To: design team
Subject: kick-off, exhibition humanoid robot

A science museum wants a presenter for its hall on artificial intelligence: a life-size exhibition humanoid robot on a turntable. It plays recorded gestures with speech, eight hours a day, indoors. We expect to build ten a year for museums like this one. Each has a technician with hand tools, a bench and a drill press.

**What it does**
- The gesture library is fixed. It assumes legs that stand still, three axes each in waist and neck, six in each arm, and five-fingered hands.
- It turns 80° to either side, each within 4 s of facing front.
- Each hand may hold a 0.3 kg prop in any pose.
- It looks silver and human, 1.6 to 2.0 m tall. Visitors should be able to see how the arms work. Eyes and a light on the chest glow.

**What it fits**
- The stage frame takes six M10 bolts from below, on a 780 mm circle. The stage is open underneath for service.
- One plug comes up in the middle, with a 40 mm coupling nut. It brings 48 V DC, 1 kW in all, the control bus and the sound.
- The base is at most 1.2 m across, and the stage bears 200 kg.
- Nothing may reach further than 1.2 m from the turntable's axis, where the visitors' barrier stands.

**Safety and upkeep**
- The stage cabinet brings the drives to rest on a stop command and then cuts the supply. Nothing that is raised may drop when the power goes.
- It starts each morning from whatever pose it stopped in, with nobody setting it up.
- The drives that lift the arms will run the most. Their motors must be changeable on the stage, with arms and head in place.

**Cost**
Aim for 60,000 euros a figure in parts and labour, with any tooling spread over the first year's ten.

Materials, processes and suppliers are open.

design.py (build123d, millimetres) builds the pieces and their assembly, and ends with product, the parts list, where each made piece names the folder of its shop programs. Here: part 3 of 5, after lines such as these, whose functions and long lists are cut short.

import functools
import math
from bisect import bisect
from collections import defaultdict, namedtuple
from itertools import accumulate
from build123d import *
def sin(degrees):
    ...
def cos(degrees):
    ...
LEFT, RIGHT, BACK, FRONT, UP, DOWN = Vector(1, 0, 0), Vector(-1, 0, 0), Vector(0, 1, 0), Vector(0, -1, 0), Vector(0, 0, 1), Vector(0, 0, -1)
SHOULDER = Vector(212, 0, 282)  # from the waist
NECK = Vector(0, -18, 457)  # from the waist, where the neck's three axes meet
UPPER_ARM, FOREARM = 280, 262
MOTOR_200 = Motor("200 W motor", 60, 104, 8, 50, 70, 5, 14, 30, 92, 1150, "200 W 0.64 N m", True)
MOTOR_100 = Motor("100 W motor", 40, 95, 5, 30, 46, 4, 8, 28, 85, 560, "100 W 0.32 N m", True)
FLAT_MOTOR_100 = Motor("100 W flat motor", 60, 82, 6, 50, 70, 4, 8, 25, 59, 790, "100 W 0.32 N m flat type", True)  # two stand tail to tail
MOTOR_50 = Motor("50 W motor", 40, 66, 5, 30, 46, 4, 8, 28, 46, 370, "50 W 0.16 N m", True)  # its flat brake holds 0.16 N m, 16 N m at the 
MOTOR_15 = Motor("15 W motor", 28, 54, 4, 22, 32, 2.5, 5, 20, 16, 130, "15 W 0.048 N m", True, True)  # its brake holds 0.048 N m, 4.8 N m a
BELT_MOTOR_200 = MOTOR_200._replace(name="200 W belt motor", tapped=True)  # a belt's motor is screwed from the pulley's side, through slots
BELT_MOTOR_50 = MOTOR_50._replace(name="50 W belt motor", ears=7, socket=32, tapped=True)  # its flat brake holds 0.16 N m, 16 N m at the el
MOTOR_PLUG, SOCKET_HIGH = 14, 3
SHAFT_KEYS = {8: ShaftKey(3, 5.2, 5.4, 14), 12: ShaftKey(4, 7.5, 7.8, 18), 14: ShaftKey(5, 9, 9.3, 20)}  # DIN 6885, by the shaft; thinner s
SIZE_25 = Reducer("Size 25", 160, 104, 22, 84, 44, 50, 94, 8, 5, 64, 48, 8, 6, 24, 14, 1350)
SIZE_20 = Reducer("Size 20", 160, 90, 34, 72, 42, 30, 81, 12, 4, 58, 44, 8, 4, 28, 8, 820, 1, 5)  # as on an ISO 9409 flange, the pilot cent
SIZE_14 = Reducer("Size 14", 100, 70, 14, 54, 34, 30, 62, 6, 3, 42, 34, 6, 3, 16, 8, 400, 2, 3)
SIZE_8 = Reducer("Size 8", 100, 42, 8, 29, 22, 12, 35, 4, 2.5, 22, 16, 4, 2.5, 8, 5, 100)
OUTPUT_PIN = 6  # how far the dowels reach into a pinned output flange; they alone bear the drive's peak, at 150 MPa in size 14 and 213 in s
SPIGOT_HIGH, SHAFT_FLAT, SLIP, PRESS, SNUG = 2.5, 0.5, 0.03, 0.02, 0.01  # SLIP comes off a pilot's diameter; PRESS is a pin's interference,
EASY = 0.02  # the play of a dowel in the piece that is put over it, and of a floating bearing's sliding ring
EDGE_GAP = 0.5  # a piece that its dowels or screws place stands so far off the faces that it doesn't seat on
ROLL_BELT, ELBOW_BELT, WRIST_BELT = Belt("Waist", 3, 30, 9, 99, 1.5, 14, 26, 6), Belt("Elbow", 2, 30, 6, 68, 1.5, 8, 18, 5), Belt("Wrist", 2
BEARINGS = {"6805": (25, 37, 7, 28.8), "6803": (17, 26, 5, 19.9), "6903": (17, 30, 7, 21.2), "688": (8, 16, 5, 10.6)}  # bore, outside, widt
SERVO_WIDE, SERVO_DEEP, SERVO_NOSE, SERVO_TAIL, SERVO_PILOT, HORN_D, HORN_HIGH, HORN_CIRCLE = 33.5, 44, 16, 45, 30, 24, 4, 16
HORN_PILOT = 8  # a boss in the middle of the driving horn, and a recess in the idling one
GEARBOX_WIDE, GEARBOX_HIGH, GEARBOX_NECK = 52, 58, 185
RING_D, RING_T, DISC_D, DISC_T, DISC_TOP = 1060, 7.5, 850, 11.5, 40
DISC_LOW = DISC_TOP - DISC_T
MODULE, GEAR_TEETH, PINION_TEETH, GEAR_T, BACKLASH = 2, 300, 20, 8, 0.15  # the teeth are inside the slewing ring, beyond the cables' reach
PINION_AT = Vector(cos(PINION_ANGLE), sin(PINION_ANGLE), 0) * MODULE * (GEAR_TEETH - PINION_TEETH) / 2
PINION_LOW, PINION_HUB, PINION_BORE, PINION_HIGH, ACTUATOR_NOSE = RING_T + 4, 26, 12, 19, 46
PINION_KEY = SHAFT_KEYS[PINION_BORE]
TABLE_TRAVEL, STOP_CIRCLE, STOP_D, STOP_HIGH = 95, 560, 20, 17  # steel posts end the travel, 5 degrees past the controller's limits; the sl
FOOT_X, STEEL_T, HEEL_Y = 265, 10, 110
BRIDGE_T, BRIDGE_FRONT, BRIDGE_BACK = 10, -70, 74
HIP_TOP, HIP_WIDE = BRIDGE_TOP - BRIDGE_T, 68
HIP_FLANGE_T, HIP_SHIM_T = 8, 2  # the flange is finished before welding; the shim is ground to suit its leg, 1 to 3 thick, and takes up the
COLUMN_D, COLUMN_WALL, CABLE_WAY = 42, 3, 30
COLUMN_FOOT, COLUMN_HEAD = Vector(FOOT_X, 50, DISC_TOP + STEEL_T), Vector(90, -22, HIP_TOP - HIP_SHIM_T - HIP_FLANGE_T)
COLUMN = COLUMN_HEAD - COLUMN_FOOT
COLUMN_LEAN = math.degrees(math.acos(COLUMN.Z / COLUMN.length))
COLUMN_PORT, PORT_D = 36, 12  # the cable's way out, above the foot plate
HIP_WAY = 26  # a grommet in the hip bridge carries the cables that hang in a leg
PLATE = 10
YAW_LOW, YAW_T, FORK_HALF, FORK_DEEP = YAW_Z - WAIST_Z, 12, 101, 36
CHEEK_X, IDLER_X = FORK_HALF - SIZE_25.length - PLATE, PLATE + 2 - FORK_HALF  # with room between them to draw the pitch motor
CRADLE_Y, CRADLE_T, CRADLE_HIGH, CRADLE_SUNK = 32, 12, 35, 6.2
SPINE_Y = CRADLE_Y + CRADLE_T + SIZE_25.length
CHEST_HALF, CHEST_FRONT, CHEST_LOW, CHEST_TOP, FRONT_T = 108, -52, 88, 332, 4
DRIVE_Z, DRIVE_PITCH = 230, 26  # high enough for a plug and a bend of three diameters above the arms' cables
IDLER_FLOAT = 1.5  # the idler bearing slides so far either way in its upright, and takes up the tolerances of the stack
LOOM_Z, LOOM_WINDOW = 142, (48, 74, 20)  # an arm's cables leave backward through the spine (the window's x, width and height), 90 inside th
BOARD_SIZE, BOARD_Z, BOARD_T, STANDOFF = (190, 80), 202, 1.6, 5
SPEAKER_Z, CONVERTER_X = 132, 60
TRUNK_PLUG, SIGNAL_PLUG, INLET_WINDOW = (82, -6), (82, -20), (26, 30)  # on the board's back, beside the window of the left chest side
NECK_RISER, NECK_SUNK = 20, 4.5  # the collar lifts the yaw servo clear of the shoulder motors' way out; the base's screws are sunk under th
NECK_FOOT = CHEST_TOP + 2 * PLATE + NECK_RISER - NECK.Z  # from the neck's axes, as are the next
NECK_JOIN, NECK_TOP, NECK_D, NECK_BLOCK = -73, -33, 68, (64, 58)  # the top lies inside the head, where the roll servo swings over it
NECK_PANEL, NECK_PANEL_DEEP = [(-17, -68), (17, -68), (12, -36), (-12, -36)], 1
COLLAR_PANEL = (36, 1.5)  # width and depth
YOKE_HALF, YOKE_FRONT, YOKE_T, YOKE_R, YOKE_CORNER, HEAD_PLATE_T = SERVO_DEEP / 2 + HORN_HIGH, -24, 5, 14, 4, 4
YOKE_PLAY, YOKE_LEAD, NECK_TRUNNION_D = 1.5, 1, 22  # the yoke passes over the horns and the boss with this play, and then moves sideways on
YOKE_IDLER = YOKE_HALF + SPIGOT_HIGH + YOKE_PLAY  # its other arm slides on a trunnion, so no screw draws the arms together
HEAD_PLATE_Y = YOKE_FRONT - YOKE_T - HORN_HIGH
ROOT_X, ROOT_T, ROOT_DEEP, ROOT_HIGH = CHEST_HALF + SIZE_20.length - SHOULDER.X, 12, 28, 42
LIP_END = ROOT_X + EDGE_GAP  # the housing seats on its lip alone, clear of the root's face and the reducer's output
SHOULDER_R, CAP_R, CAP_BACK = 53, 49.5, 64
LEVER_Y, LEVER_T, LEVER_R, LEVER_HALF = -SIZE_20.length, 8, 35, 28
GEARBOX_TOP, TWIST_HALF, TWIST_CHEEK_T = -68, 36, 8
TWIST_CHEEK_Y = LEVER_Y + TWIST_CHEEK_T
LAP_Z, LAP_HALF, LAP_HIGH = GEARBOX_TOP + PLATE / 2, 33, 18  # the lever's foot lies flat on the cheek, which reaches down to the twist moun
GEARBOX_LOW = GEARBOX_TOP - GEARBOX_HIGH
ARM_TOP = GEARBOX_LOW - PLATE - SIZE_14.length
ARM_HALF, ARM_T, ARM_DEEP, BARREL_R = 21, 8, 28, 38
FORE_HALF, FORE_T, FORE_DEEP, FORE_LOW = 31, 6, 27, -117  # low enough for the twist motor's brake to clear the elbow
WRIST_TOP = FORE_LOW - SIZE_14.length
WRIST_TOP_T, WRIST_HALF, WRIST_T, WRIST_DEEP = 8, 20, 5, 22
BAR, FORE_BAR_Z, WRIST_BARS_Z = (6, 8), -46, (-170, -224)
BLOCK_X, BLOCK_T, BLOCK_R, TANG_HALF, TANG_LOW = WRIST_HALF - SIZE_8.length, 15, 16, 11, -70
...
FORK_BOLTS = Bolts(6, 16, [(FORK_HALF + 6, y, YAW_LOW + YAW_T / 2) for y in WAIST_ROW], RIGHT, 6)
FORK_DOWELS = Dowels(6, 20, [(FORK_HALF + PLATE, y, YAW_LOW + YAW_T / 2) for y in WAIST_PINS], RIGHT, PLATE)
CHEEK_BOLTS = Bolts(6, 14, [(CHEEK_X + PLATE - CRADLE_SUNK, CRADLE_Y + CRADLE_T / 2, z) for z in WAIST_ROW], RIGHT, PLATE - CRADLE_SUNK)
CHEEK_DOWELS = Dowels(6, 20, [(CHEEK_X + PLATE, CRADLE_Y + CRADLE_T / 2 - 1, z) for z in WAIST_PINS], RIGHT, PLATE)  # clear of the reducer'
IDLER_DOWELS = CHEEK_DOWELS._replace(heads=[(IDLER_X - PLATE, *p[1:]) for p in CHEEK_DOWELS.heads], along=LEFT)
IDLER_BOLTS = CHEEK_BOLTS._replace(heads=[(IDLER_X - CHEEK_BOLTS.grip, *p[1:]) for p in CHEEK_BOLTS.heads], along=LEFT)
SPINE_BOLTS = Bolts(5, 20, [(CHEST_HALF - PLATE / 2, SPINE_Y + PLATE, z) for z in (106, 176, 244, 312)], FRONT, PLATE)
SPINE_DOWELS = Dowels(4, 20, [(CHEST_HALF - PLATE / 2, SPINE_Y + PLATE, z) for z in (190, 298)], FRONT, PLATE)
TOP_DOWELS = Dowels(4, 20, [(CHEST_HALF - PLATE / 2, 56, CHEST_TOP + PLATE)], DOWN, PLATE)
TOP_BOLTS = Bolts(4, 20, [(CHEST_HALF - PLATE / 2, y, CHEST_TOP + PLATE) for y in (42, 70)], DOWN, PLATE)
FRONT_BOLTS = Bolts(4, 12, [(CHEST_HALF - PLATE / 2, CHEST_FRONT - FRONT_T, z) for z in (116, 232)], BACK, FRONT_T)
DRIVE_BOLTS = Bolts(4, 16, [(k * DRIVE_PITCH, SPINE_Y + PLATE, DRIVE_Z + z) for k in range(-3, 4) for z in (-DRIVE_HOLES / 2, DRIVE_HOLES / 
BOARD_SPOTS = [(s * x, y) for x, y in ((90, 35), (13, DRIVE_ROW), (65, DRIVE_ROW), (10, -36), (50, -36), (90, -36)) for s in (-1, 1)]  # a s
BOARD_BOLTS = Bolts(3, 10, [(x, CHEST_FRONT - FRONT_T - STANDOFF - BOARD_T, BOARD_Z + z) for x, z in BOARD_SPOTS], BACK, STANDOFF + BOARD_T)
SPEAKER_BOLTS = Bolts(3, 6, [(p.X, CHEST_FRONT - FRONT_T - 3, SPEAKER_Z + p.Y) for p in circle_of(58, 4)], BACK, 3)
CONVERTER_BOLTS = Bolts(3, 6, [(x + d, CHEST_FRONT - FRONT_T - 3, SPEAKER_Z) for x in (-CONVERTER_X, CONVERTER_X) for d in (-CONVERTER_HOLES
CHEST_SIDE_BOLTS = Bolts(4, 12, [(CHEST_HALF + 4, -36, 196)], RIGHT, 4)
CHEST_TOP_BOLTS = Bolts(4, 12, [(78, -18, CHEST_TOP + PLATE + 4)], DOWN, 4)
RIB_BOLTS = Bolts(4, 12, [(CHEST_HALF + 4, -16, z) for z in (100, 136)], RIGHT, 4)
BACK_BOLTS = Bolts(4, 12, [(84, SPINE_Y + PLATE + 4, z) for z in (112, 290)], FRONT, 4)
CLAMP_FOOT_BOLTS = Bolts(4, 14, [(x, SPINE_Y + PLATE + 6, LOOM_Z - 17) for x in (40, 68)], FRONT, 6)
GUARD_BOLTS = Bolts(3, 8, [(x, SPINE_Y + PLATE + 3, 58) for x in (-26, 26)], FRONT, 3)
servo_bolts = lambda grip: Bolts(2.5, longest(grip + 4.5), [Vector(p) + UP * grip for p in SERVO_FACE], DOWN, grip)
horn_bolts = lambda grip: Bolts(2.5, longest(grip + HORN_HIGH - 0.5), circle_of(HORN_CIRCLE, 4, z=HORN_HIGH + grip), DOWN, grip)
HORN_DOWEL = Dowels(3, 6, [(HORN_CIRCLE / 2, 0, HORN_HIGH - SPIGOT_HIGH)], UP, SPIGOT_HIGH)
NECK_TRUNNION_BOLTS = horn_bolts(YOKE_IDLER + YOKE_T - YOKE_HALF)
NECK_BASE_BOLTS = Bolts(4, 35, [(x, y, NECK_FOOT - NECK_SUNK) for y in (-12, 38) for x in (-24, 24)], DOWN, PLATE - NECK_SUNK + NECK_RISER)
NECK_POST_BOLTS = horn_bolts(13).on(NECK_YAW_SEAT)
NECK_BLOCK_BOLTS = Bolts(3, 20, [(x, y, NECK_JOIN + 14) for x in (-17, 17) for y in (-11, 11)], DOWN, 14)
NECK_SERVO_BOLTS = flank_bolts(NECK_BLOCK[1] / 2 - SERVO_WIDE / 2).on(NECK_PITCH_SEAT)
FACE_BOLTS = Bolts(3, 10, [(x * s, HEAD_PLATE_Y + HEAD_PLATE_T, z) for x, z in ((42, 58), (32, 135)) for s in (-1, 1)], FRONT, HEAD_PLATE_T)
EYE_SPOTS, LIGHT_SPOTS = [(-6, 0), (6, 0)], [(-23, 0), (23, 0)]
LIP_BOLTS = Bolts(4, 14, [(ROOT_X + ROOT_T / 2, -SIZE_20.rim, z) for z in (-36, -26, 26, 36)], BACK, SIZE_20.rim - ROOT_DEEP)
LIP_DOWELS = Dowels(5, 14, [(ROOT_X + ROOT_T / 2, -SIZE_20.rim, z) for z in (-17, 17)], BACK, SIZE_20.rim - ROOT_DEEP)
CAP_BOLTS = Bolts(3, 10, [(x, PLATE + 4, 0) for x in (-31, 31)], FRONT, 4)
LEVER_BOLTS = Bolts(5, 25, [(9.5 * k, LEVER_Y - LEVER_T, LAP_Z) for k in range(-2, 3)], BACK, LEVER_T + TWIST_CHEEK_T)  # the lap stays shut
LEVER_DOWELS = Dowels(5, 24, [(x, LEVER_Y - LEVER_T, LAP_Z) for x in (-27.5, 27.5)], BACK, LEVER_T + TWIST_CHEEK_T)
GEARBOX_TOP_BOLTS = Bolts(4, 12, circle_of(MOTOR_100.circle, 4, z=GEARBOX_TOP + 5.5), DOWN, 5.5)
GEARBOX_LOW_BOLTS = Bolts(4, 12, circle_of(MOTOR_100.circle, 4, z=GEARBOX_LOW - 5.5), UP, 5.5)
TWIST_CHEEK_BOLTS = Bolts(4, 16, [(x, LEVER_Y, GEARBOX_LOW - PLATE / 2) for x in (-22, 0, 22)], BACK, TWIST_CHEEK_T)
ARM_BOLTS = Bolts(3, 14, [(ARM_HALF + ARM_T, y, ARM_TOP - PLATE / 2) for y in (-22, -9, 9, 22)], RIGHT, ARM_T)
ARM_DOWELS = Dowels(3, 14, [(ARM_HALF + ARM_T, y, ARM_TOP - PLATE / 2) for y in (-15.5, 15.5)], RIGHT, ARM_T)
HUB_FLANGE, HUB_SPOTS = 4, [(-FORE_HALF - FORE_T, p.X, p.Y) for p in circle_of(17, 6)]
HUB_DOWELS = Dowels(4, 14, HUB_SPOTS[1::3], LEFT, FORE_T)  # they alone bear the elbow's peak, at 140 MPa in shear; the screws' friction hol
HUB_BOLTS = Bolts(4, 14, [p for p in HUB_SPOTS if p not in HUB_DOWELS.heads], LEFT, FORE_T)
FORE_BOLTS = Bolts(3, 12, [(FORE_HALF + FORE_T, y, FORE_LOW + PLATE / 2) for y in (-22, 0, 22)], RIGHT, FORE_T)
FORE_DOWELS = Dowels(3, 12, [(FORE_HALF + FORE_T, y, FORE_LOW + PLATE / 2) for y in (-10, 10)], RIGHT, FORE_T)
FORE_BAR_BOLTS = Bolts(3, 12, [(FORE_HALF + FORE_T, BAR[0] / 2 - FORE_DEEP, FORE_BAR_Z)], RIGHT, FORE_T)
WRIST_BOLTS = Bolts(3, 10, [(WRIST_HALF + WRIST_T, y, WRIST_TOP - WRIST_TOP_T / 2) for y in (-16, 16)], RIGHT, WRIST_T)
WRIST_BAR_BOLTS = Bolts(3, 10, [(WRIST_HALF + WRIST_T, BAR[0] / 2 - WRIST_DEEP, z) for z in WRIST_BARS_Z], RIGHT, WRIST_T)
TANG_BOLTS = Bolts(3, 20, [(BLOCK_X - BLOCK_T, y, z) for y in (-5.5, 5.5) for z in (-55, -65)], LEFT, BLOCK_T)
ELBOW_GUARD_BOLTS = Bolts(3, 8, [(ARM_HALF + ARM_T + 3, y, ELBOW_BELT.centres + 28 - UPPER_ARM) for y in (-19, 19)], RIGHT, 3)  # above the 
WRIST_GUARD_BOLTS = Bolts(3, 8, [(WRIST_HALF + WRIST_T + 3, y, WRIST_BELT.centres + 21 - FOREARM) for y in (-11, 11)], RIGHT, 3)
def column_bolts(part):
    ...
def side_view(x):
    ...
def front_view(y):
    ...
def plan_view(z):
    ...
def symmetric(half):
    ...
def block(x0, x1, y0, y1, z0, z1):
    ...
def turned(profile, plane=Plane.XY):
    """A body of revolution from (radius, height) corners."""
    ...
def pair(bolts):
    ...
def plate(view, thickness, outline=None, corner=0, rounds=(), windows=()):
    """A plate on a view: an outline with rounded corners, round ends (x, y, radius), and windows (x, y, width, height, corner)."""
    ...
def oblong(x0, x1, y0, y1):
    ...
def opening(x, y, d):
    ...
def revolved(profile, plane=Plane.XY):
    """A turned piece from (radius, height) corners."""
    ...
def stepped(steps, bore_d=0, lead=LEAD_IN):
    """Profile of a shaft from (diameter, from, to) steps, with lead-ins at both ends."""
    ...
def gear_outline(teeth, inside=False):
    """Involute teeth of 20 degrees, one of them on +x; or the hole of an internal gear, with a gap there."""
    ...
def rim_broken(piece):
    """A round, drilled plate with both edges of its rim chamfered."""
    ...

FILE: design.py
def make_disc():
    ways = [(s * (FOOT_X - 15), COLUMN_FOOT.Y, 2 * CABLE_WAY, CABLE_WAY, 12) for s in (-1, 1)]
    blank = plate(plan_view(DISC_LOW), DISC_T, rounds=[(0, 0, DISC_D / 2)], windows=[*ways, opening(PINION_AT.X, PINION_AT.Y, ACTUATOR_NOSE + 2)])
    blind = [bolts._replace(length=bolts.length - 0.5).tapped() for bolts in (SLEW_OUTER_BOLTS, *(STOP_BOLT.on(at) for at in DOG_SEATS))]  # tapped short, so that the top stays whole
    return rim_broken(drilled(blank, *blind, SLEW_DOWEL.pressed(), *(bolts.tapped(DISC_T) for bolts in pair(FOOT_BOLTS)), *(pins.pressed(DISC_T) for pins in pair(FOOT_DOWELS)),
                              *(CLIP_BOLTS.on(at).tapped() for at in CLIP_SEATS)))


STOP_WELL = HEAD_D[6] + 1
STOP_POST = [*stepped([(STOP_D, 0, STOP_HIGH)])[:-2], (STOP_WELL / 2, STOP_HIGH), (STOP_WELL / 2, STOP_BOLT.grip), (CLEARANCE[6] / 2, STOP_BOLT.grip), (CLEARANCE[6] / 2, 0)]


def make_stop_post():
    return revolved(STOP_POST)


PINION = stepped([(MODULE * (PINION_TEETH + 2), 0, GEAR_T), (PINION_HUB, GEAR_T, PINION_HIGH)], PINION_BORE, 0.3)
PINION_SCREW = seat((PINION_KEY.top + 5, 0, 14), LEFT)


def make_pinion():
    with BuildPart() as pinion:
        add(revolved(PINION))
        with BuildSketch():
            Circle(MODULE * PINION_TEETH)
            add(gear_outline(PINION_TEETH), mode=Mode.SUBTRACT)
        extrude(amount=GEAR_T, mode=Mode.SUBTRACT)
        with BuildSketch():
            Rectangle(PINION_KEY.way, PINION_KEY.wide, align=(Align.MIN, Align.CENTER))
        extrude(amount=PINION_HIGH, mode=Mode.SUBTRACT)
    return drilled(pinion.part, tap((PINION_HUB / 2, 0, PINION_SCREW.origin.Z), RIGHT, 5, (PINION_HUB - PINION_BORE) / 2 + 1))


def foot_plate(side):
    outline = [(side * (FOOT_X + x), y) for x, y in symmetric([(0, -100), (34, -100), (48, -60), (48, 82), (32, HEEL_Y), (0, HEEL_Y)]) if x]
    holes = pair(FOOT_BOLTS)[side < 0].clear() + pair(FOOT_DOWELS)[side < 0].hole_and_slot() + HEEL_BOLTS.on(Plane((side * FOOT_X, 0, 0))).tapped()
    if side < 0:  # this bore and the round dowel hole lie on the same side of the weld, and set the pinion's mesh within 0.25 of the 0.4 that its backlash allows
        holes += bore(ACTUATOR_SEAT.origin, DOWN, ACTUATOR_NOSE, STEEL_T) + ACTUATOR_BOLTS.on(ACTUATOR_SEAT).tapped(STEEL_T)
    return drilled(plate(plan_view(DISC_TOP), STEEL_T, outline, 5, windows=[opening(side * FOOT_X, COLUMN_FOOT.Y, CABLE_WAY)]), holes)


def make_foot_plate_left():
    return foot_plate(1)


def make_foot_plate_right():
    return foot_plate(-1)


def make_leg_column():
    slope = (-sin(COLUMN_LEAN), 0, cos(COLUMN_LEAN))
    with BuildPart() as column:
        with BuildSketch(plan_view(-20)):
            Circle(COLUMN_D / 2)
            Circle(COLUMN_D / 2 - COLUMN_WALL, mode=Mode.SUBTRACT)
        extrude(amount=COLUMN.length + 40)
        split(bisect_by=seat((0, 0, 0), slope), keep=Keep.TOP)
        split(bisect_by=seat((0, 0, COLUMN.length), slope), keep=Keep.BOTTOM)
    fixings = [(COLUMN_SEAT.to_local_coords(p), side) for part in SADDLE_Z for p in column_bolts(part).at(5) for side in (-1, 1)]  # a row for either leg
    return drilled(column.part, drill((COLUMN_D / 2, 0, COLUMN_PORT), RIGHT, PORT_D, COLUMN_WALL + 2), *(tap((p.X, side * p.Y, p.Z), -Vector(p.X, side * p.Y).normalized(), 3, COLUMN_WALL + 1) for p, side in fixings))


def hip_plate(thickness, *windows):
    return plate(plan_view(0), thickness, oblong(-HIP_WIDE / 2, HIP_WIDE / 2, -HIP_WIDE / 2, HIP_WIDE / 2), 6, windows=[opening(0, 0, CABLE_WAY), *windows])


def make_hip_flange():
    return drilled(hip_plate(HIP_FLANGE_T), *(tap((x, y, HIP_FLANGE_T), DOWN, HIP_BOLTS.size, HIP_FLANGE_T) for x, y in HIP_SPOTS))


def make_hip_shim():
    return hip_plate(HIP_SHIM_T, *(opening(x, y, CLEARANCE[HIP_BOLTS.size]) for x, y in HIP_SPOTS))


def make_hip_bridge():
    outline = [p for p in symmetric([(0, BRIDGE_FRONT), (60, BRIDGE_FRONT), (124, -56), (124, 14), (62, BRIDGE_BACK), (0, BRIDGE_BACK)]) if p[0]]
    ways = [opening(s * COLUMN_HEAD.X, COLUMN_HEAD.Y, HIP_WAY) for s in (-1, 1)]
    return drilled(plate(plan_view(HIP_TOP), BRIDGE_T, outline, 6, windows=ways), reducer_holes(SIZE_25, YAW_SEAT, BRIDGE_T), motor_holes(MOTOR_200, YAW_SEAT.offset(-BRIDGE_T), BRIDGE_T),
                   *(bolts.clear() for bolts in (*pair(HIP_BOLTS), PELVIS_DRIVE_BOLTS)), PELVIS_REAR_BOLTS.tapped())


def make_yaw_plate():
    blank = plate(plan_view(YAW_LOW), YAW_T, oblong(-FORK_HALF, FORK_HALF, -FORK_DEEP, FORK_DEEP), 2)
    return drilled(blank, output_holes(SIZE_25, YAW_OUTPUT, YAW_T), *(bolts.tapped() for bolts in pair(FORK_BOLTS)), *(pins.pressed() for pins in pair(FORK_DOWELS)))


def upright(x):
    return plate(side_view(x), PLATE, oblong(-FORK_DEEP, FORK_DEEP, YAW_LOW - 1, 0), 2, [(0, 0, FORK_DEEP)])


def make_drive_upright():
    return drilled(upright(FORK_HALF), output_holes(SIZE_25, PITCH_SEAT, PLATE), FORK_BOLTS.clear(PLATE - FORK_BOLTS.grip), FORK_DOWELS.clear())


def make_bearing_upright():
    return drilled(upright(-FORK_HALF - PLATE), bore((-FORK_HALF, 0, 0), RIGHT, BEARINGS["6903"][1] + EASY, PLATE),
                   FORK_BOLTS.mirrored().clear(PLATE - FORK_BOLTS.grip), FORK_DOWELS.mirrored().clear())


def make_cradle_cheek():
    blank = plate(side_view(CHEEK_X), PLATE, oblong(0, CRADLE_Y + CRADLE_T + 2, -CRADLE_HIGH - 2, CRADLE_HIGH + 2), 4, [(0, 0, SIZE_25.flange / 2 + 1)])
    return drilled(blank, reducer_holes(SIZE_25, PITCH_SEAT, PLATE), motor_holes(MOTOR_200, PITCH_SEAT.offset(-PLATE), PLATE), CHEEK_BOLTS.clear(CRADLE_SUNK), CHEEK_DOWELS.clear())


def make_idler_cheek():
    blank = plate(side_view(IDLER_X - PLATE), PLATE, [(-18, -16), (CRADLE_Y - 6, -CRADLE_HIGH - 2), (CRADLE_Y + CRADLE_T + 2, -CRADLE_HIGH - 2), (CRADLE_Y + CRADLE_T + 2, CRADLE_HIGH + 2), (CRADLE_Y - 6, CRADLE_HIGH + 2), (-18, 16)], 4)
    return drilled(blank, bore((IDLER_X - PLATE, 0, 0), LEFT, 14, PLATE), IDLER_BOLTS.clear(CRADLE_SUNK), IDLER_DOWELS.clear())


IDLER_SEAT = FORK_HALF + IDLER_X + IDLER_FLOAT
IDLER_PIN = stepped([(14 + 1.5 * PRESS, 0.5, PLATE), (21, PLATE, IDLER_SEAT), (17 + SNUG, IDLER_SEAT, IDLER_SEAT + BEARINGS["6903"][2])])


def make_idler_pin():
    return revolved(IDLER_PIN)


def make_cradle_back():
    blank = plate(front_view(CRADLE_Y + CRADLE_T), CRADLE_T, oblong(IDLER_X, CHEEK_X, -CRADLE_HIGH, CRADLE_HIGH), 1)
    return drilled(blank, output_holes(SIZE_25, ROLL_SEAT, CRADLE_T, CRADLE_SUNK), CHEEK_BOLTS.tapped(), IDLER_BOLTS.tapped(), CHEEK_DOWELS.pressed(), IDLER_DOWELS.pressed())


def make_spine_plate():
    outline = [p for p in symmetric([(0, 0), (52, 0), (62, 60), (CHEST_HALF, CHEST_LOW), (CHEST_HALF, CHEST_TOP - 6), (0, CHEST_TOP - 6)]) if p[0]]
    windows = [(x, 294, 56, 40, 8) for x in (-36, 36)] + [(k * DRIVE_PITCH, DRIVE_Z, 16, 40, 6) for k in range(-3, 4)] + [pilot_window(BELT_MOTOR_200, ROLL_MOTOR, ROLL_BELT)]
    windows += [(side * LOOM_WINDOW[0], LOOM_Z + 3, *LOOM_WINDOW[1:], 5) for side in (-1, 1)]
    blank = plate(front_view(SPINE_Y + PLATE), PLATE, outline, 5, [(0, 0, SIZE_25.flange / 2 + 4)], windows)
    return drilled(blank, reducer_holes(SIZE_25, ROLL_SEAT, PLATE), belt_motor_slots(BELT_MOTOR_200, ROLL_MOTOR, PLATE, ROLL_BELT), DRIVE_BOLTS.clear(),
                   *(bolts.clear() for bolts in (*pair(SPINE_BOLTS), *pair(SPINE_DOWELS))), *(bolts.tapped(PLATE) for bolts in (*pair(BACK_BOLTS), *pair(CLAMP_FOOT_BOLTS), GUARD_BOLTS)))


def chest_side(side):
    """About its own middle. The reducer's spigot sits in the bore, and the motor's pilot in a recess on the inner face."""
    middle = Plane((PLATE / 2 - CHEST_HALF, 0, 0))
    back = seat((side * PLATE / 2, 0, SHOULDER.Z), LEFT * side, DOWN)
    inner = back.offset(-PLATE)
    blank = plate(side_view(-PLATE / 2), PLATE, oblong(CHEST_FRONT, SPINE_Y, CHEST_LOW, CHEST_TOP), 3, windows=[(21, 198, 90, 58, 10)])
    return drilled(blank, reducer_holes(SIZE_20, spun(back, PITCH_HOUSING_TURN), PLATE), motor_holes(FLAT_MOTOR_100, inner, PLATE), bore(inner.origin, inner.z_dir, FLAT_MOTOR_100.pilot, SPIGOT_HIGH + 0.5, False),
                   *(pins.on(middle).pressed() for pins in (SPINE_DOWELS, TOP_DOWELS)),
                   *(bolts.on(middle).tapped() for bolts in (SPINE_BOLTS, TOP_BOLTS, FRONT_BOLTS)), *(bolts.on(middle).tapped(PLATE) for bolts in (CHEST_SIDE_BOLTS, RIB_BOLTS)))


def make_chest_side_left():
    return chest_side(1)


def make_chest_side_right():
    return chest_side(-1)


def make_chest_top():
    outline = [p for p in symmetric([(0, CHEST_FRONT + 4), (88, CHEST_FRONT + 4), (CHEST_HALF, -28), (CHEST_HALF, SPINE_Y - 8), (0, SPINE_Y - 8)]) if p[0]]
    blank = plate(plan_view(CHEST_TOP), PLATE, outline, 5, windows=[(x, 40, 48, 56, 8) for x in (-60, 60)] + [(0, 11, SERVO_WIDE + 3, 94, 4)])
    return drilled(blank, NECK_BASE_BOLTS.on(Plane(NECK)).tapped(PLATE), *(bolts.clear() for bolts in (*pair(TOP_BOLTS), *pair(TOP_DOWELS))), *(bolts.tapped(PLATE) for bolts in pair(CHEST_TOP_BOLTS)))

def make_chest_front():
    windows = [opening(0, SPEAKER_Z, 38), (TRUNK_PLUG[0], BOARD_Z + (TRUNK_PLUG[1] + SIGNAL_PLUG[1]) / 2, *INLET_WINDOW, 4)]
    blank = plate(front_view(CHEST_FRONT), FRONT_T, oblong(-CHEST_HALF, CHEST_HALF, 102, 248), 5, windows=windows)
    return drilled(blank, *(bolts.clear() for bolts in pair(FRONT_BOLTS)), *(bolts.tapped(FRONT_T) for bolts in (BOARD_BOLTS, SPEAKER_BOLTS, CONVERTER_BOLTS)))


# ---------------------------------------------------------------- neck
POST_LOW = NECK_FOOT - PLATE + HORN_HIGH
RIM_LOW, RIM_TOP = NECK_FOOT + 2, NECK_JOIN - 4
POST_STEPS = stepped([(25 - EASY, POST_LOW, RIM_LOW), (50, RIM_TOP, NECK_JOIN)])  # stands on the servo's horn, and floats in its bearing
NECK_POST = [*POST_STEPS[:3], *stepped([(NECK_D, RIM_LOW, RIM_TOP)], lead=RIM_BREAK)[:4], *POST_STEPS[3:]]  # with the chamfered rim between its steps


def neck_foot(z, thickness):
    """Round like the post, with a sunk panel in front and a tail over the yaw servo."""
    with BuildPart() as foot:
        add(plate(plan_view(z), thickness, oblong(-30, 30, 0, SERVO_TAIL), 4, [(0, 0, NECK_D / 2)]))
        with BuildSketch(plan_view(z)):
            Rectangle(COLLAR_PANEL[0], NECK_D, align=(Align.CENTER, Align.MAX))
            Circle(NECK_D / 2 - COLLAR_PANEL[1], mode=Mode.SUBTRACT)
        extrude(amount=thickness, mode=Mode.SUBTRACT)
    return foot.part


def make_neck_collar():
    low = NECK_FOOT - PLATE - NECK_RISER
    with BuildPart() as collar:
        add(neck_foot(low, NECK_RISER))
        with BuildSketch(plan_view(low)):  # open behind, round the yaw servo
            with Locations((0, -SERVO_NOSE - 1)):
                RectangleRounded(SERVO_WIDE + 2, 2 * SERVO_TAIL, 4, align=(Align.CENTER, Align.MIN))
        extrude(amount=NECK_RISER, mode=Mode.SUBTRACT)
    return drilled(collar.part, NECK_BASE_BOLTS._replace(heads=NECK_BASE_BOLTS.at(PLATE - NECK_SUNK), grip=NECK_RISER).clear())


def make_neck_base():
    _, outside, width, _ = BEARINGS["6805"]
    in_line = bore(UP * NECK_FOOT, DOWN, outside - SNUG, width, False) + bore(NECK_YAW_SEAT.origin, UP, SERVO_PILOT, PLATE)  # the bearing's seat and the servo's, bored in one set-up
    return drilled(neck_foot(NECK_FOOT - PLATE, PLATE), in_line, servo_bolts(PLATE - 3).on(NECK_YAW_SEAT).clear(3), NECK_BASE_BOLTS._replace(grip=PLATE - NECK_SUNK).clear(NECK_SUNK))


def make_neck_post():
    return drilled(revolved(NECK_POST), NECK_POST_BOLTS.clear(NECK_JOIN - POST_LOW - NECK_POST_BOLTS.grip), NECK_BLOCK_BOLTS.tapped(),
                   [Drilling("counterbore", UP * POST_LOW, UP, HORN_PILOT + 0.5, SPIGOT_HIGH + 0.5, False)])


def make_neck_block():
    with BuildPart() as neck:
        with BuildSketch(plan_view(NECK_JOIN)):
            RectangleRounded(*NECK_BLOCK, 14)
        extrude(amount=NECK_TOP - NECK_JOIN)
        with BuildSketch(plan_view(-SERVO_TAIL)):
            RectangleRounded(SERVO_DEEP + 10, SERVO_WIDE + 0.2, 5.5)
        extrude(amount=SERVO_TAIL, mode=Mode.SUBTRACT)
        with BuildSketch(front_view(-NECK_BLOCK[1] / 2)) as panel:  # sunk, so that the block's outline is milled in one pass
            Polygon(*NECK_PANEL, align=None)
            fillet(panel.vertices(), 3.5)
        extrude(amount=-NECK_PANEL_DEEP, mode=Mode.SUBTRACT)
    return drilled(neck.part, NECK_BLOCK_BOLTS.clear(-SERVO_TAIL - NECK_JOIN - NECK_BLOCK_BOLTS.grip), NECK_SERVO_BOLTS.clear())


def make_neck_yoke():
    with BuildPart() as yoke:
        with BuildSketch(side_view(-YOKE_IDLER - YOKE_T)):
            Circle(YOKE_R)
            Rectangle(YOKE_T - YOKE_FRONT, 2 * YOKE_R, align=(Align.MAX, Align.CENTER))
        extrude(amount=YOKE_IDLER + YOKE_HALF + 2 * YOKE_T)
        with BuildSketch(plan_view(0)):
            with Locations((-YOKE_IDLER, YOKE_FRONT)):
                RectangleRounded(YOKE_IDLER + YOKE_HALF, 60, YOKE_CORNER, align=Align.MIN)
            with Locations((-YOKE_IDLER, YOKE_R), (YOKE_HALF, YOKE_R)):  # lead-ins at the arms' tips
                RegularPolygon(YOKE_LEAD, 4)
        extrude(amount=YOKE_R, both=True, mode=Mode.SUBTRACT)
    on_horns = [horn_bolts(YOKE_T).on(plane).clear() + HORN_DOWEL.on(plane).pressed(YOKE_T) + bore(plane.offset(HORN_HIGH).origin, plane.z_dir, HORN_PILOT, YOKE_T) for plane in (NECK_PITCH_SEAT, NECK_ROLL_SEAT)]
    return drilled(yoke.part, *on_horns, bore(RIGHT * (YOKE_IDLER + YOKE_T), LEFT, NECK_TRUNNION_D, YOKE_T))


NECK_TRUNNION = stepped([(HORN_PILOT - SLIP, -SPIGOT_HIGH, 0), (NECK_TRUNNION_D - SLIP, 0, NECK_TRUNNION_BOLTS.grip)])


def make_neck_trunnion():
    return drilled(revolved(NECK_TRUNNION), NECK_TRUNNION_BOLTS.on(plan_view(-HORN_HIGH)).clear())


def make_head_plate():
    outline = [p for p in symmetric([(0, 21), (13, 21), (49, 50), (49, 70), (38, 142), (0, 142)]) if p[0]]
    blank = plate(front_view(HEAD_PLATE_Y + HEAD_PLATE_T), HEAD_PLATE_T, outline, 4, windows=[(0, 90, 52, 70, 10)])
    return drilled(blank, servo_bolts(HEAD_PLATE_T).on(NECK_ROLL_SEAT).clear(), FACE_BOLTS.clear())


# ---------------------------------------------------------------- arm
def make_shoulder_root():
    blank = plate(side_view(ROOT_X), ROOT_T, oblong(-ROOT_DEEP, ROOT_DEEP, -ROOT_HIGH, ROOT_HIGH), 2)
    return drilled(blank, output_holes(SIZE_20, SHOULDER_PITCH_OUTPUT, ROOT_T, 4.5), LIP_BOLTS.tapped(), LIP_DOWELS.pressed())


def make_shoulder_housing():
    with BuildPart() as housing:
        add(plate(front_view(PLATE), PLATE + SIZE_20.rim, [(LIP_END, -ROOT_HIGH), (-SHOULDER_R * sin(10), -SHOULDER_R * cos(10)), (-SHOULDER_R * sin(10), SHOULDER_R * cos(10)), (LIP_END, ROOT_HIGH)], 0, [(0, 0, SHOULDER_R)]))
        with BuildSketch(front_view(0)):
            Circle(SIZE_20.flange / 2 + 0.2)
        extrude(amount=SIZE_20.rim, mode=Mode.SUBTRACT)
        add(block(ROOT_X - 1, LIP_END + ROOT_T, -ROOT_DEEP, PLATE + 1, -60, 60), mode=Mode.SUBTRACT)
    return drilled(housing.part, reducer_holes(SIZE_20, SHOULDER_ROLL_SEAT, PLATE), motor_holes(MOTOR_100, SHOULDER_ROLL_SEAT.offset(-PLATE), PLATE), LIP_BOLTS.clear(), LIP_DOWELS.clear(), CAP_BOLTS.tapped(PLATE))


def make_arm_lever():
    low, high = LAP_Z - LAP_HIGH / 2, LAP_Z + LAP_HIGH / 2
    outline = symmetric([(LAP_HALF, low), (LAP_HALF, high), (LEVER_HALF, high + 8), (LEVER_R - 4, 0)])
    return drilled(plate(front_view(LEVER_Y), LEVER_T, outline, 2, [(0, 0, LEVER_R)]), output_holes(SIZE_20, SHOULDER_ROLL_SEAT, LEVER_T), LEVER_BOLTS._replace(grip=LEVER_T).clear(), LEVER_DOWELS._replace(grip=LEVER_T).clear())


def twist_top(side):
    outline = [(-LAP_HALF - 2, TWIST_CHEEK_Y), (LAP_HALF + 2, TWIST_CHEEK_Y), (LAP_HALF + 2, -25), (48, -20), (48, 12), (32, 28), (-LAP_HALF - 2, 28)]
    blank = plate(plan_view(GEARBOX_TOP), PLATE, [(side * x, y) for x, y in outline], 4)
    return drilled(blank, LEVER_BOLTS.tapped(), LEVER_DOWELS.pressed(), GEARBOX_TOP_BOLTS.clear(PLATE - GEARBOX_TOP_BOLTS.grip))


def make_twist_top_left():
    return twist_top(1)


def make_twist_top_right():
    return twist_top(-1)


def make_twist_cheek():
    low, high = LAP_Z - LAP_HIGH / 2, LAP_Z + LAP_HIGH / 2
    blank = plate(front_view(TWIST_CHEEK_Y), TWIST_CHEEK_T, symmetric([(LEVER_HALF, GEARBOX_LOW - PLATE + EDGE_GAP), (LEVER_HALF, low - 5), (LAP_HALF, low), (LAP_HALF, high)]), 2)
    return drilled(blank, TWIST_CHEEK_BOLTS.clear(), *(row._replace(heads=row.at(LEVER_T), grip=TWIST_CHEEK_T).clear() for row in (LEVER_BOLTS, LEVER_DOWELS)))


def make_twist_mount():
    blank = plate(plan_view(GEARBOX_LOW - PLATE), PLATE, oblong(-TWIST_HALF, TWIST_HALF, TWIST_CHEEK_Y, TWIST_HALF), 5)
    return drilled(blank, reducer_holes(SIZE_14, TWIST_SEAT, PLATE), GEARBOX_LOW_BOLTS.clear(PLATE - GEARBOX_LOW_BOLTS.grip), TWIST_CHEEK_BOLTS.tapped())


def make_arm_top():
    blank = plate(plan_view(ARM_TOP - PLATE), PLATE, oblong(-ARM_HALF, ARM_HALF, -ARM_DEEP, ARM_DEEP), 1)
    return drilled(blank, output_holes(SIZE_14, TWIST_SEAT, PLATE), *(bolts.tapped() for bolts in pair(ARM_BOLTS)), *(pins.pressed() for pins in pair(ARM_DOWELS)))


def arm_side(x, windows):
    return plate(side_view(x), ARM_T, oblong(-ARM_DEEP, ARM_DEEP, -UPPER_ARM, ARM_TOP - EDGE_GAP), 3, [(0, -UPPER_ARM, BARREL_R)], windows)


def make_arm_outer_plate():
    blank = arm_side(ARM_HALF, windows=[pilot_window(BELT_MOTOR_50, ELBOW_MOTOR, ELBOW_BELT)])
    return drilled(blank, flange_bolts(SIZE_14, ARM_T).on(ELBOW_SEAT).tapped(ARM_T), bore(ELBOW_SEAT.origin + LEFT * ARM_T, RIGHT, SIZE_14.spigot, ARM_T),
                   belt_motor_slots(BELT_MOTOR_50, ELBOW_MOTOR, ARM_T, ELBOW_BELT), ARM_BOLTS.clear(), ARM_DOWELS.clear(), ELBOW_GUARD_BOLTS.tapped(ARM_T))


def make_arm_inner_plate():
    window = sliding_window(ELBOW_MOTOR, ELBOW_BELT, BELT_MOTOR_50.flange + 2, 4)  # the elbow motor's brake stands in it
    blank = arm_side(-ARM_HALF - ARM_T, windows=[window])
    return drilled(blank, bearing_seat("6805", (-ARM_HALF, 0, -UPPER_ARM), RIGHT, ARM_T), ARM_BOLTS.mirrored().clear(), ARM_DOWELS.mirrored().clear())


BARREL = stepped([(2 * BARREL_R, 0, 2 * ARM_HALF)], SIZE_14.flange + 0.2)
HUB_LONG = FORE_HALF + ARM_HALF - SIZE_14.length
ELBOW_HUB = [*stepped([(SIZE_14.output, 0, HUB_FLANGE), (28, HUB_FLANGE, 2 * ARM_HALF - SIZE_14.length), (25 - EASY, 2 * ARM_HALF - SIZE_14.length, HUB_LONG), (8 - SLIP, HUB_LONG, HUB_LONG + 3)])[:-1],
             (0, SPIGOT_HIGH + 0.5), (SIZE_14.pilot / 2, SPIGOT_HIGH + 0.5), (SIZE_14.pilot / 2, 0)]
HUB_SEAT = seat((ARM_HALF - SIZE_14.length, 0, 0), RIGHT, UP)
TRUNNION = stepped([(SIZE_14.spigot + 2 * PRESS, SPIGOT_HIGH + 0.5, ARM_T), (19.6, ARM_T, FORE_HALF - ARM_HALF), (17 + SNUG, FORE_HALF - ARM_HALF, FORE_HALF - ARM_HALF + BEARINGS["6803"][2])], 11.5)


def make_elbow_barrel():
    return revolved(BARREL)


def make_elbow_hub():  # the reducer's own bearing holds it, and its journal slides into the 6805, so no press loads the reducer
    screws, pins = (row._replace(heads=[HUB_SEAT.to_local_coords(Vector(p)) for p in row.heads], along=DOWN) for row in (HUB_BOLTS, HUB_DOWELS))
    back = plan_view(-SIZE_14.length)
    return drilled(revolved(ELBOW_HUB), output_bolts(SIZE_14, HUB_FLANGE).on(back).clear(), output_dowels(SIZE_14, HUB_FLANGE).on(back).pressed(HUB_FLANGE), screws.tapped(), pins.pressed())


def make_elbow_trunnion():
    return revolved(TRUNNION)


def forearm_side(x):
    low = FORE_LOW + EDGE_GAP
    return plate(side_view(x), FORE_T, [(-FORE_DEEP, low), (FORE_DEEP, low), (FORE_DEEP, -38), (20, 0), (-20, 0), (-FORE_DEEP, -38)], 3, [(0, 0, 22)], [opening(0, -68, 24)])


def make_forearm_outer_plate():
    return drilled(forearm_side(FORE_HALF), bearing_seat("6803", (FORE_HALF, 0, 0), LEFT, FORE_T), FORE_BOLTS.clear(), FORE_DOWELS.clear(), *(b.clear() for b in front_and_back(FORE_BAR_BOLTS)))


def make_forearm_inner_plate():
    return drilled(forearm_side(-FORE_HALF - FORE_T), bore((-FORE_HALF, 0, 0), RIGHT, 8, FORE_T), HUB_BOLTS.clear(), HUB_DOWELS.clear(),
                   *(b.mirrored().clear() for b in (FORE_BOLTS, FORE_DOWELS, *front_and_back(FORE_BAR_BOLTS))))


def front_and_back(bolts):
    """Side plates are drilled for a bar at either edge, and so serve both arms."""
    return bolts, bolts._replace(heads=[(x, -y, z) for x, y, z in bolts.heads])


def make_forearm_mount():
    blank = plate(plan_view(FORE_LOW), PLATE, oblong(-FORE_HALF, FORE_HALF, -TWIST_HALF, TWIST_HALF), 4)
    return drilled(blank, reducer_holes(SIZE_14, FORE_SEAT, PLATE), motor_holes(MOTOR_50, FORE_MOTOR, PLATE), *(bolts.tapped() for bolts in pair(FORE_BOLTS)), *(pins.pressed() for pins in pair(FORE_DOWELS)))


def cross_bar(half, bolts):
    with BuildPart() as bar:
        Box(2 * half, *BAR)
    ends = bolts._replace(heads=[(bolts.heads[0][0], 0, 0)])
    return drilled(bar.part, *(b.tapped() for b in pair(ends)))


def make_forearm_bar():
    return cross_bar(FORE_HALF, FORE_BAR_BOLTS)


def make_wrist_bar():
    return cross_bar(WRIST_HALF, WRIST_BAR_BOLTS)


def make_wrist_top():
    blank = plate(plan_view(WRIST_TOP - WRIST_TOP_T), WRIST_TOP_T, oblong(-WRIST_HALF, WRIST_HALF, -WRIST_DEEP, WRIST_DEEP), 1)
    return drilled(blank, output_holes(SIZE_14, FORE_SEAT, WRIST_TOP_T), *(bolts.tapped() for bolts in pair(WRIST_BOLTS)))


def wrist_side(x, windows=()):
    return plate(side_view(x), WRIST_T, oblong(-WRIST_DEEP, WRIST_DEEP, -FOREARM, WRIST_TOP - EDGE_GAP), 2, [(0, -FOREARM, WRIST_DEEP)], windows)


def make_wrist_outer_plate():
    blank = wrist_side(WRIST_HALF, [pilot_window(MOTOR_15, WRIST_MOTOR, WRIST_BELT)])
    return drilled(blank, reducer_holes(SIZE_8, WRIST_SEAT, WRIST_T), belt_motor_slots(MOTOR_15, WRIST_MOTOR, WRIST_T, WRIST_BELT),
                   WRIST_BOLTS.clear(), WRIST_GUARD_BOLTS.tapped(WRIST_T), *(b.clear() for b in front_and_back(WRIST_BAR_BOLTS)))


def make_wrist_inner_plate():
    window = sliding_window(WRIST_MOTOR, WRIST_BELT, MOTOR_15.flange + 2, 4)  # the wrist motor's brake stands in it
    blank = wrist_side(-WRIST_HALF - WRIST_T, [window])
    return drilled(blank, bearing_seat("688", (-WRIST_HALF, 0, -FOREARM), RIGHT, WRIST_T), WRIST_BOLTS.mirrored().clear(), *(b.mirrored().clear() for b in front_and_back(WRIST_BAR_BOLTS)))


def make_wrist_block():
    outline = [p for p in symmetric([(0, TANG_LOW), (TANG_HALF, TANG_LOW), (TANG_HALF, -36), (BLOCK_R, -28), (BLOCK_R, 0), (0, 0)]) if p[0]]
    blank = plate(side_view(BLOCK_X - BLOCK_T), BLOCK_T, outline, 3, [(0, 0, BLOCK_R)])
    return drilled(blank, output_bolts(SIZE_8, BLOCK_T - 5).on(WRIST_OUTPUT).clear(5), bore((BLOCK_X - BLOCK_T, 0, 0), LEFT, SIZE_8.pilot, BLOCK_T), TANG_BOLTS.clear())


WRIST_PIN_SEAT = seat((BLOCK_X - BLOCK_T, 0, 0), RIGHT)
WRIST_FLOAT = 0.3  # the pin slides so far either way in its bearing, between its collar and a clip
E_CLIP_GROOVE, E_CLIP_D, E_CLIP_T, E_CLIP_MOUTH = 6, 12, 0.7, 5.3  # DIN 6799
WRIST_COLLAR, WRIST_GROOVE = WRIST_HALF + WRIST_PIN_SEAT.origin.X - WRIST_FLOAT, WRIST_HALF + WRIST_T + WRIST_PIN_SEAT.origin.X + WRIST_FLOAT
GROOVE_WIDE = E_CLIP_T + 0.05
WRIST_PIN = stepped([(SIZE_8.pilot + 1.5 * PRESS, -10, 0), (10, 0, WRIST_COLLAR), (BEARINGS["688"][0] - EASY, WRIST_COLLAR, WRIST_GROOVE + 2.2)])


def make_wrist_pin():  # pressed into the loose block up to its collar; its journal slides into the bearing, so no press loads the reducer
    with BuildPart() as pin:
        add(revolved(WRIST_PIN))
        with BuildSketch(plan_view(WRIST_GROOVE)):
            Circle(E_CLIP_D / 2)
            Circle(E_CLIP_GROOVE / 2, mode=Mode.SUBTRACT)
        extrude(amount=GROOVE_WIDE, mode=Mode.SUBTRACT)
    return pin.part


# ---------------------------------------------------------------- boards, bare
def board(size, spots):
    with BuildPart() as bare:
        with BuildSketch():
            RectangleRounded(*size, 2)
            with Locations(*spots):
                Circle(1.6, mode=Mode.SUBTRACT)
        extrude(amount=BOARD_T)
    return bare.part


def make_distribution_board():
    return board(BOARD_SIZE, BOARD_SPOTS)


def make_light_board():
    return board(LIGHT_BOARD_SIZE, LIGHT_SPOTS)


def make_eye_board():
    return board(EYE_BOARD_SIZE, EYE_SPOTS)


# ---------------------------------------------------------------- bought parts
def fastener(style, size, length):
    with BuildPart() as screw:
        shank = [(0, -length), (0.38 * size, -length), (size / 2, 0.12 * size - length)]
        head = {"Screw": [(size / 2, 0), (HEAD_D[size] / 2, 0), (HEAD_D[size] / 2, 0.9 * size), (HEAD_D[size] / 2 - 0.09 * size, size), (0, size)],
                "Button screw": [(size / 2, 0), (0.95 * size, 0), (0.95 * size, 0.08 * size), (0.8 * size, 0.3 * size), (0.45 * size, 0.55 * size), (0, 0.55 * size)],
                "Countersunk screw": [(size / 2, -0.62 * size), (1.12 * size, 0), (0, 0)], "Set screw": [(size / 2, 0), (0, 0)]}[style]
        add(turned(shank + head))
        with BuildSketch(plan_view(head[-1][1])):
            RegularPolygon((KEY[size] if style == "Screw" else size / 2 + (style != "Set screw") / 2) / 2, 6, major_radius=False)
        extrude(amount=-0.45 * size, mode=Mode.SUBTRACT)
    return screw.part


def threaded_insert(size):
    return revolved([(size / 2, 0), (size / 2 + 0.5, 0), (size / 2 + 0.5, -INSERTS[size]), (size / 2, -INSERTS[size])])


def washer(size):
    hole, outside, thick = WASHERS[size]
    return revolved(oblong(hole / 2, outside / 2, 0, thick))


def dowel(d, length):
    return revolved(stepped([(d, 0, length)], lead=d / 10))


def make_finger_pin():
    return revolved(stepped([(PIN_D, 0, 16)], PIN_D / 2, 0.15))


def make_e_clip():
    with BuildPart() as clip:
        with BuildSketch():
            Circle(E_CLIP_D / 2)
            Circle(E_CLIP_GROOVE / 2, mode=Mode.SUBTRACT)
            Rectangle(E_CLIP_D, E_CLIP_MOUTH, align=(Align.MIN, Align.CENTER), mode=Mode.SUBTRACT)
        extrude(amount=E_CLIP_T)
    return clip.part


def bearing_ring(number, inner):
    hole, outside, width, race = BEARINGS[number]
    return revolved(oblong(hole / 2, race / 2, 0, width) if inner else [(race / 2 + 0.1, 0.3), (outside / 2 - 1.2, 0.3), (outside / 2 - 1.2, 0), (outside / 2, 0), (outside / 2, width),
                                                                      (outside / 2 - 1.2, width), (outside / 2 - 1.2, width - 0.3), (race / 2 + 0.1, width - 0.3)])


def shaft_end(d, z0, tip):
    """A shaft from z0 up to its tip, with a key or a flat on +x."""
    shaft = turned([(0, z0), (d / 2, z0), (d / 2, tip - LEAD_IN), (d / 2 - LEAD_IN, tip), (0, tip)])
    if key := SHAFT_KEYS.get(d):
        return shaft + block(0, key.top, -key.wide / 2, key.wide / 2, tip - 0.5 - key.long, tip - 0.5)
    return shaft - block(d / 2 - SHAFT_FLAT, d, -d, d, 5, tip)


def shaft_hole(d, z0, z1):
    """The bore for such a shaft, with its keyway."""
    key = SHAFT_KEYS.get(d)
    return [rod((0, 0, z0), UP, d, z1 - z0), *([block(0, key.way, -key.wide / 2, key.wide / 2, z0, z1)] if key else [])]


def motor_plug(motor):
    """The middle of the motor's keyed plug, on its +x side; the plug is had straight or angled."""
    return Vector(motor.flange / 2 + SOCKET_HIGH + MOTOR_PLUG / 2, 0, -motor.socket)


def ear_threads(motor):
    return Bolts(motor.screw, motor.ears - 2 * PITCH[motor.screw], circle_of(motor.circle, 4), DOWN, 0)


def motor_case(motor):
    ear = HEAD_D[motor.screw] / 2 + 0.5
    with BuildPart() as case:
        with BuildSketch():
            RectangleRounded(motor.flange, motor.flange, motor.flange / 14)
        extrude(amount=-motor.length)
        with BuildSketch(plan_view(-motor.ears)):
            with Locations(*circle_of(motor.circle + 20 * math.sqrt(2) - 2 * ear * math.sqrt(2), 4)):
                RectangleRounded(20, 20, ear)
        extrude(amount=-motor.length, mode=Mode.SUBTRACT)
        for z in (0.55, 0.8):  # seams of the brake and encoder housings
            with BuildSketch(plan_view(-z * motor.length)):
                Rectangle(2 * motor.flange, 2 * motor.flange)
                Rectangle(motor.flange - 1, motor.flange - 1, mode=Mode.SUBTRACT)
            extrude(amount=0.8, mode=Mode.SUBTRACT)
        plug = motor_plug(motor)
        add([rod((0, 0, 0), UP, motor.pilot - SLIP, SPIGOT_HIGH), block(motor.flange / 2 - 1, plug.X, -6, 6, plug.Z - 6, plug.Z + 6)])
        with Locations(plug):
            Box(MOTOR_PLUG, MOTOR_PLUG, MOTOR_PLUG)
        add([rod((0, 0, 8 - motor.length), UP, motor.shaft + 0.1, motor.length), rod((0, 0, -0.55 * motor.length), UP, motor.flange / 2 + 1, 0.55 * motor.length - motor.ears - 3)], mode=Mode.SUBTRACT)
        add([hole_shape(hole) for hole in (ear_threads(motor).tapped(motor.ears) if motor.tapped else motor_bolts(motor, PLATE).clear())], mode=Mode.SUBTRACT)
    return case.part


def motor_rotor(motor):
    with BuildPart() as rotor:
        add(turned(stepped([(motor.shaft, 8.2 - motor.length, 0.2 - 0.55 * motor.length), (motor.flange / 2, 0.2 - 0.55 * motor.length, -motor.ears - 3.2), (motor.shaft, -motor.ears - 3.2, 0)])))
        add(shaft_end(motor.shaft, -1, motor.reach))
    return rotor.part


def cup(reducer):
    """Inside a strain wave unit: the flexspline's radius, and where its bottom, the output flange, begins."""
    return reducer.output / 2 - 1, reducer.length - output_depth(reducer) - 2


def input_hub(reducer):
    """The radius of the wave generator's hub, which runs in the housing's own input bearing."""
    return reducer.shaft / 2 + (4 if reducer.shaft in SHAFT_KEYS else 1)


def reducer_housing(r):
    radius, bottom = cup(r)
    with BuildPart() as housing:
        add(turned([(input_hub(r) + 0.05, -SPIGOT_HIGH), ((r.spigot - SLIP) / 2, -SPIGOT_HIGH), ((r.spigot - SLIP) / 2, 0), (r.flange / 2, 0), (r.flange / 2, r.rim - 0.6), (r.flange / 2 - 0.6, r.rim), (r.nose / 2, r.rim),
                    (r.nose / 2, r.length - 3), (r.nose / 2 - 1, r.length - 2), (r.output / 2 + 0.05, r.length - 2), (r.output / 2 + 0.05, bottom + 5), (r.output / 2 + 2.05, bottom + 5), (r.output / 2 + 2.05, bottom + 0.9),
                    (radius + 0.1, bottom + 0.9), (radius + 0.1, 2), (input_hub(r) + 0.05, 2)]))
        add([hole_shape(hole) for hole in flange_bolts(r, PLATE).clear()], mode=Mode.SUBTRACT)
    return housing.part


def reducer_output(r):
    radius, bottom = cup(r)
    with BuildPart() as output:
        add(turned([(0, bottom), (radius - 0.6, bottom), (radius - 0.6, 3), (radius, 3), (radius, bottom + 1), (r.output / 2 + 2, bottom + 1), (r.output / 2 + 2, bottom + 4.9), (r.output / 2, bottom + 4.9),
                    (r.output / 2, r.length), ((r.pilot - SLIP) / 2, r.length), ((r.pilot - SLIP) / 2, r.length + SPIGOT_HIGH), (0, r.length + SPIGOT_HIGH)]))
        holes = [(p, r.out_screw) for p in output_bolts(r, 0).at(0)] + [(p, r.pin + EASY) for p in output_dowels(r, 0).at(OUTPUT_PIN)]
        add([rod(p, DOWN, d, output_depth(r)) for p, d in holes], mode=Mode.SUBTRACT)
    return output.part


def wave_generator(r, reach=0):
    """With a keyed hollow shaft for a motor's, or with an input shaft that reaches so far out of the back. The unit's bearing takes its thrust."""
    (radius, bottom), hub = cup(r), input_hub(r)
    with BuildPart() as wave:
        add(turned([(0, -SPIGOT_HIGH), (hub, -SPIGOT_HIGH), (hub, 2.1), (hub + 2, 2.1), (hub + 2, 3.5), (radius - 0.7, 3.5), (radius - 0.7, 10), (hub, 10), (hub, bottom - 0.5), (0, bottom - 0.5)]))
        if reach:
            add(shaft_end(r.shaft, 0, reach).rotate(Axis.X, 180))
        else:
            add(shaft_hole(r.shaft, -SPIGOT_HIGH, bottom), mode=Mode.SUBTRACT)
    return wave.part


def pulley_radius(belt):
    return belt.pitch * belt.teeth / (2 * math.pi) - belt.pitch / 8


def pulley_screw(belt):
    """It bears on the key, or on the flat."""
    return seat(((SHAFT_KEYS[belt.bore].top if belt.bore in SHAFT_KEYS else belt.bore / 2 - SHAFT_FLAT) + 4, 0, belt.hub_long / 2), LEFT)


def pulley(belt):
    r, low = pulley_radius(belt), belt.hub_long + 1
    with BuildPart() as wheel:
        add(turned([(belt.bore / 2, 0), (belt.hub / 2, 0), (belt.hub / 2, low - 1), (r + 1.5, low - 1), (r + 1.5, low), (r, low), (r, low + belt.width + 0.6), (r + 1.5, low + belt.width + 0.6), (r + 1.5, low + belt.width + 1.6), (belt.bore / 2, low + belt.width + 1.6)]))
        with BuildSketch(plan_view(low)):
            with PolarLocations(r - 0.1, belt.teeth):
                Circle(0.29 * belt.pitch)
        extrude(amount=belt.width + 0.6, mode=Mode.SUBTRACT)
        add([rod((0, 0, belt.hub_long / 2), LEFT, 3, belt.hub), *shaft_hole(belt.bore, 0, low + belt.width + 2)], mode=Mode.SUBTRACT)
    return wheel.part


def toothed_belt(belt):
    with BuildPart() as loop:
        with BuildSketch(plan_view(belt.hub_long + 1.3)):
            with Locations((belt.centres / 2, 0)):
                SlotCenterToCenter(belt.centres, 2 * pulley_radius(belt) + belt.pitch * 0.8)
                SlotCenterToCenter(belt.centres, 2 * pulley_radius(belt), mode=Mode.SUBTRACT)
        extrude(amount=belt.width)
    return loop.part


GEARBOX_MIDDLE = TWIST_MOTOR.origin.Z

def make_gearbox_case():
    with BuildPart() as case:
        with BuildSketch(plan_view(GEARBOX_LOW)):
            RectangleRounded(GEARBOX_WIDE, GEARBOX_WIDE, 4)
        extrude(amount=GEARBOX_HIGH)
        with BuildSketch(TWIST_MOTOR):
            RectangleRounded(MOTOR_100.flange + 2, MOTOR_100.flange + 2, 3)
        extrude(amount=14)
        add([rod(TWIST_MOTOR.origin, FRONT, 38, GEARBOX_NECK), rod((0, 0, GEARBOX_LOW), DOWN, MOTOR_100.pilot - SLIP, SPIGOT_HIGH)])
        add([rod(TWIST_MOTOR.origin, FRONT, MOTOR_100.pilot, 3), rod(TWIST_MOTOR.origin, FRONT, 16.1, GEARBOX_NECK), rod((0, 0, GEARBOX_MIDDLE), DOWN, MOTOR_100.shaft + 0.1, 50)], mode=Mode.SUBTRACT)
        add([block(-12, 12, -14, 15, GEARBOX_MIDDLE - 15, GEARBOX_MIDDLE + 13), *(rod(h.at, h.along, h.d, h.depth) for bolts in GEARBOX_THREADS for h in bolts.tapped())], mode=Mode.SUBTRACT)
    return case.part


GEARBOX_THREADS = GEARBOX_TOP_BOLTS, GEARBOX_LOW_BOLTS, motor_bolts(MOTOR_100, PLATE).on(TWIST_MOTOR)


def make_gearbox_input():
    with BuildPart() as shaft:
        add(turned([(0, 5.5), (8, 5.5), (8, GEARBOX_NECK - 14.9), (11, GEARBOX_NECK - 14.9), (11, GEARBOX_NECK - 11.3), (7, GEARBOX_NECK - 7.3), (0, GEARBOX_NECK - 7.3)]))
        add(shaft_hole(MOTOR_100.shaft, 0, MOTOR_100.reach + 1), mode=Mode.SUBTRACT)
    return shaft.part


def make_gearbox_output():
    top = GEARBOX_LOW - GEARBOX_MIDDLE
    with BuildPart() as shaft:
        add(turned([(0, top + 7.3), (7, top + 7.3), (11, top + 11.3), (11, top + 14.9), (0, top + 14.9)]))
        add(shaft_end(MOTOR_100.shaft, top + 14, MOTOR_100.reach))
    return shaft.part
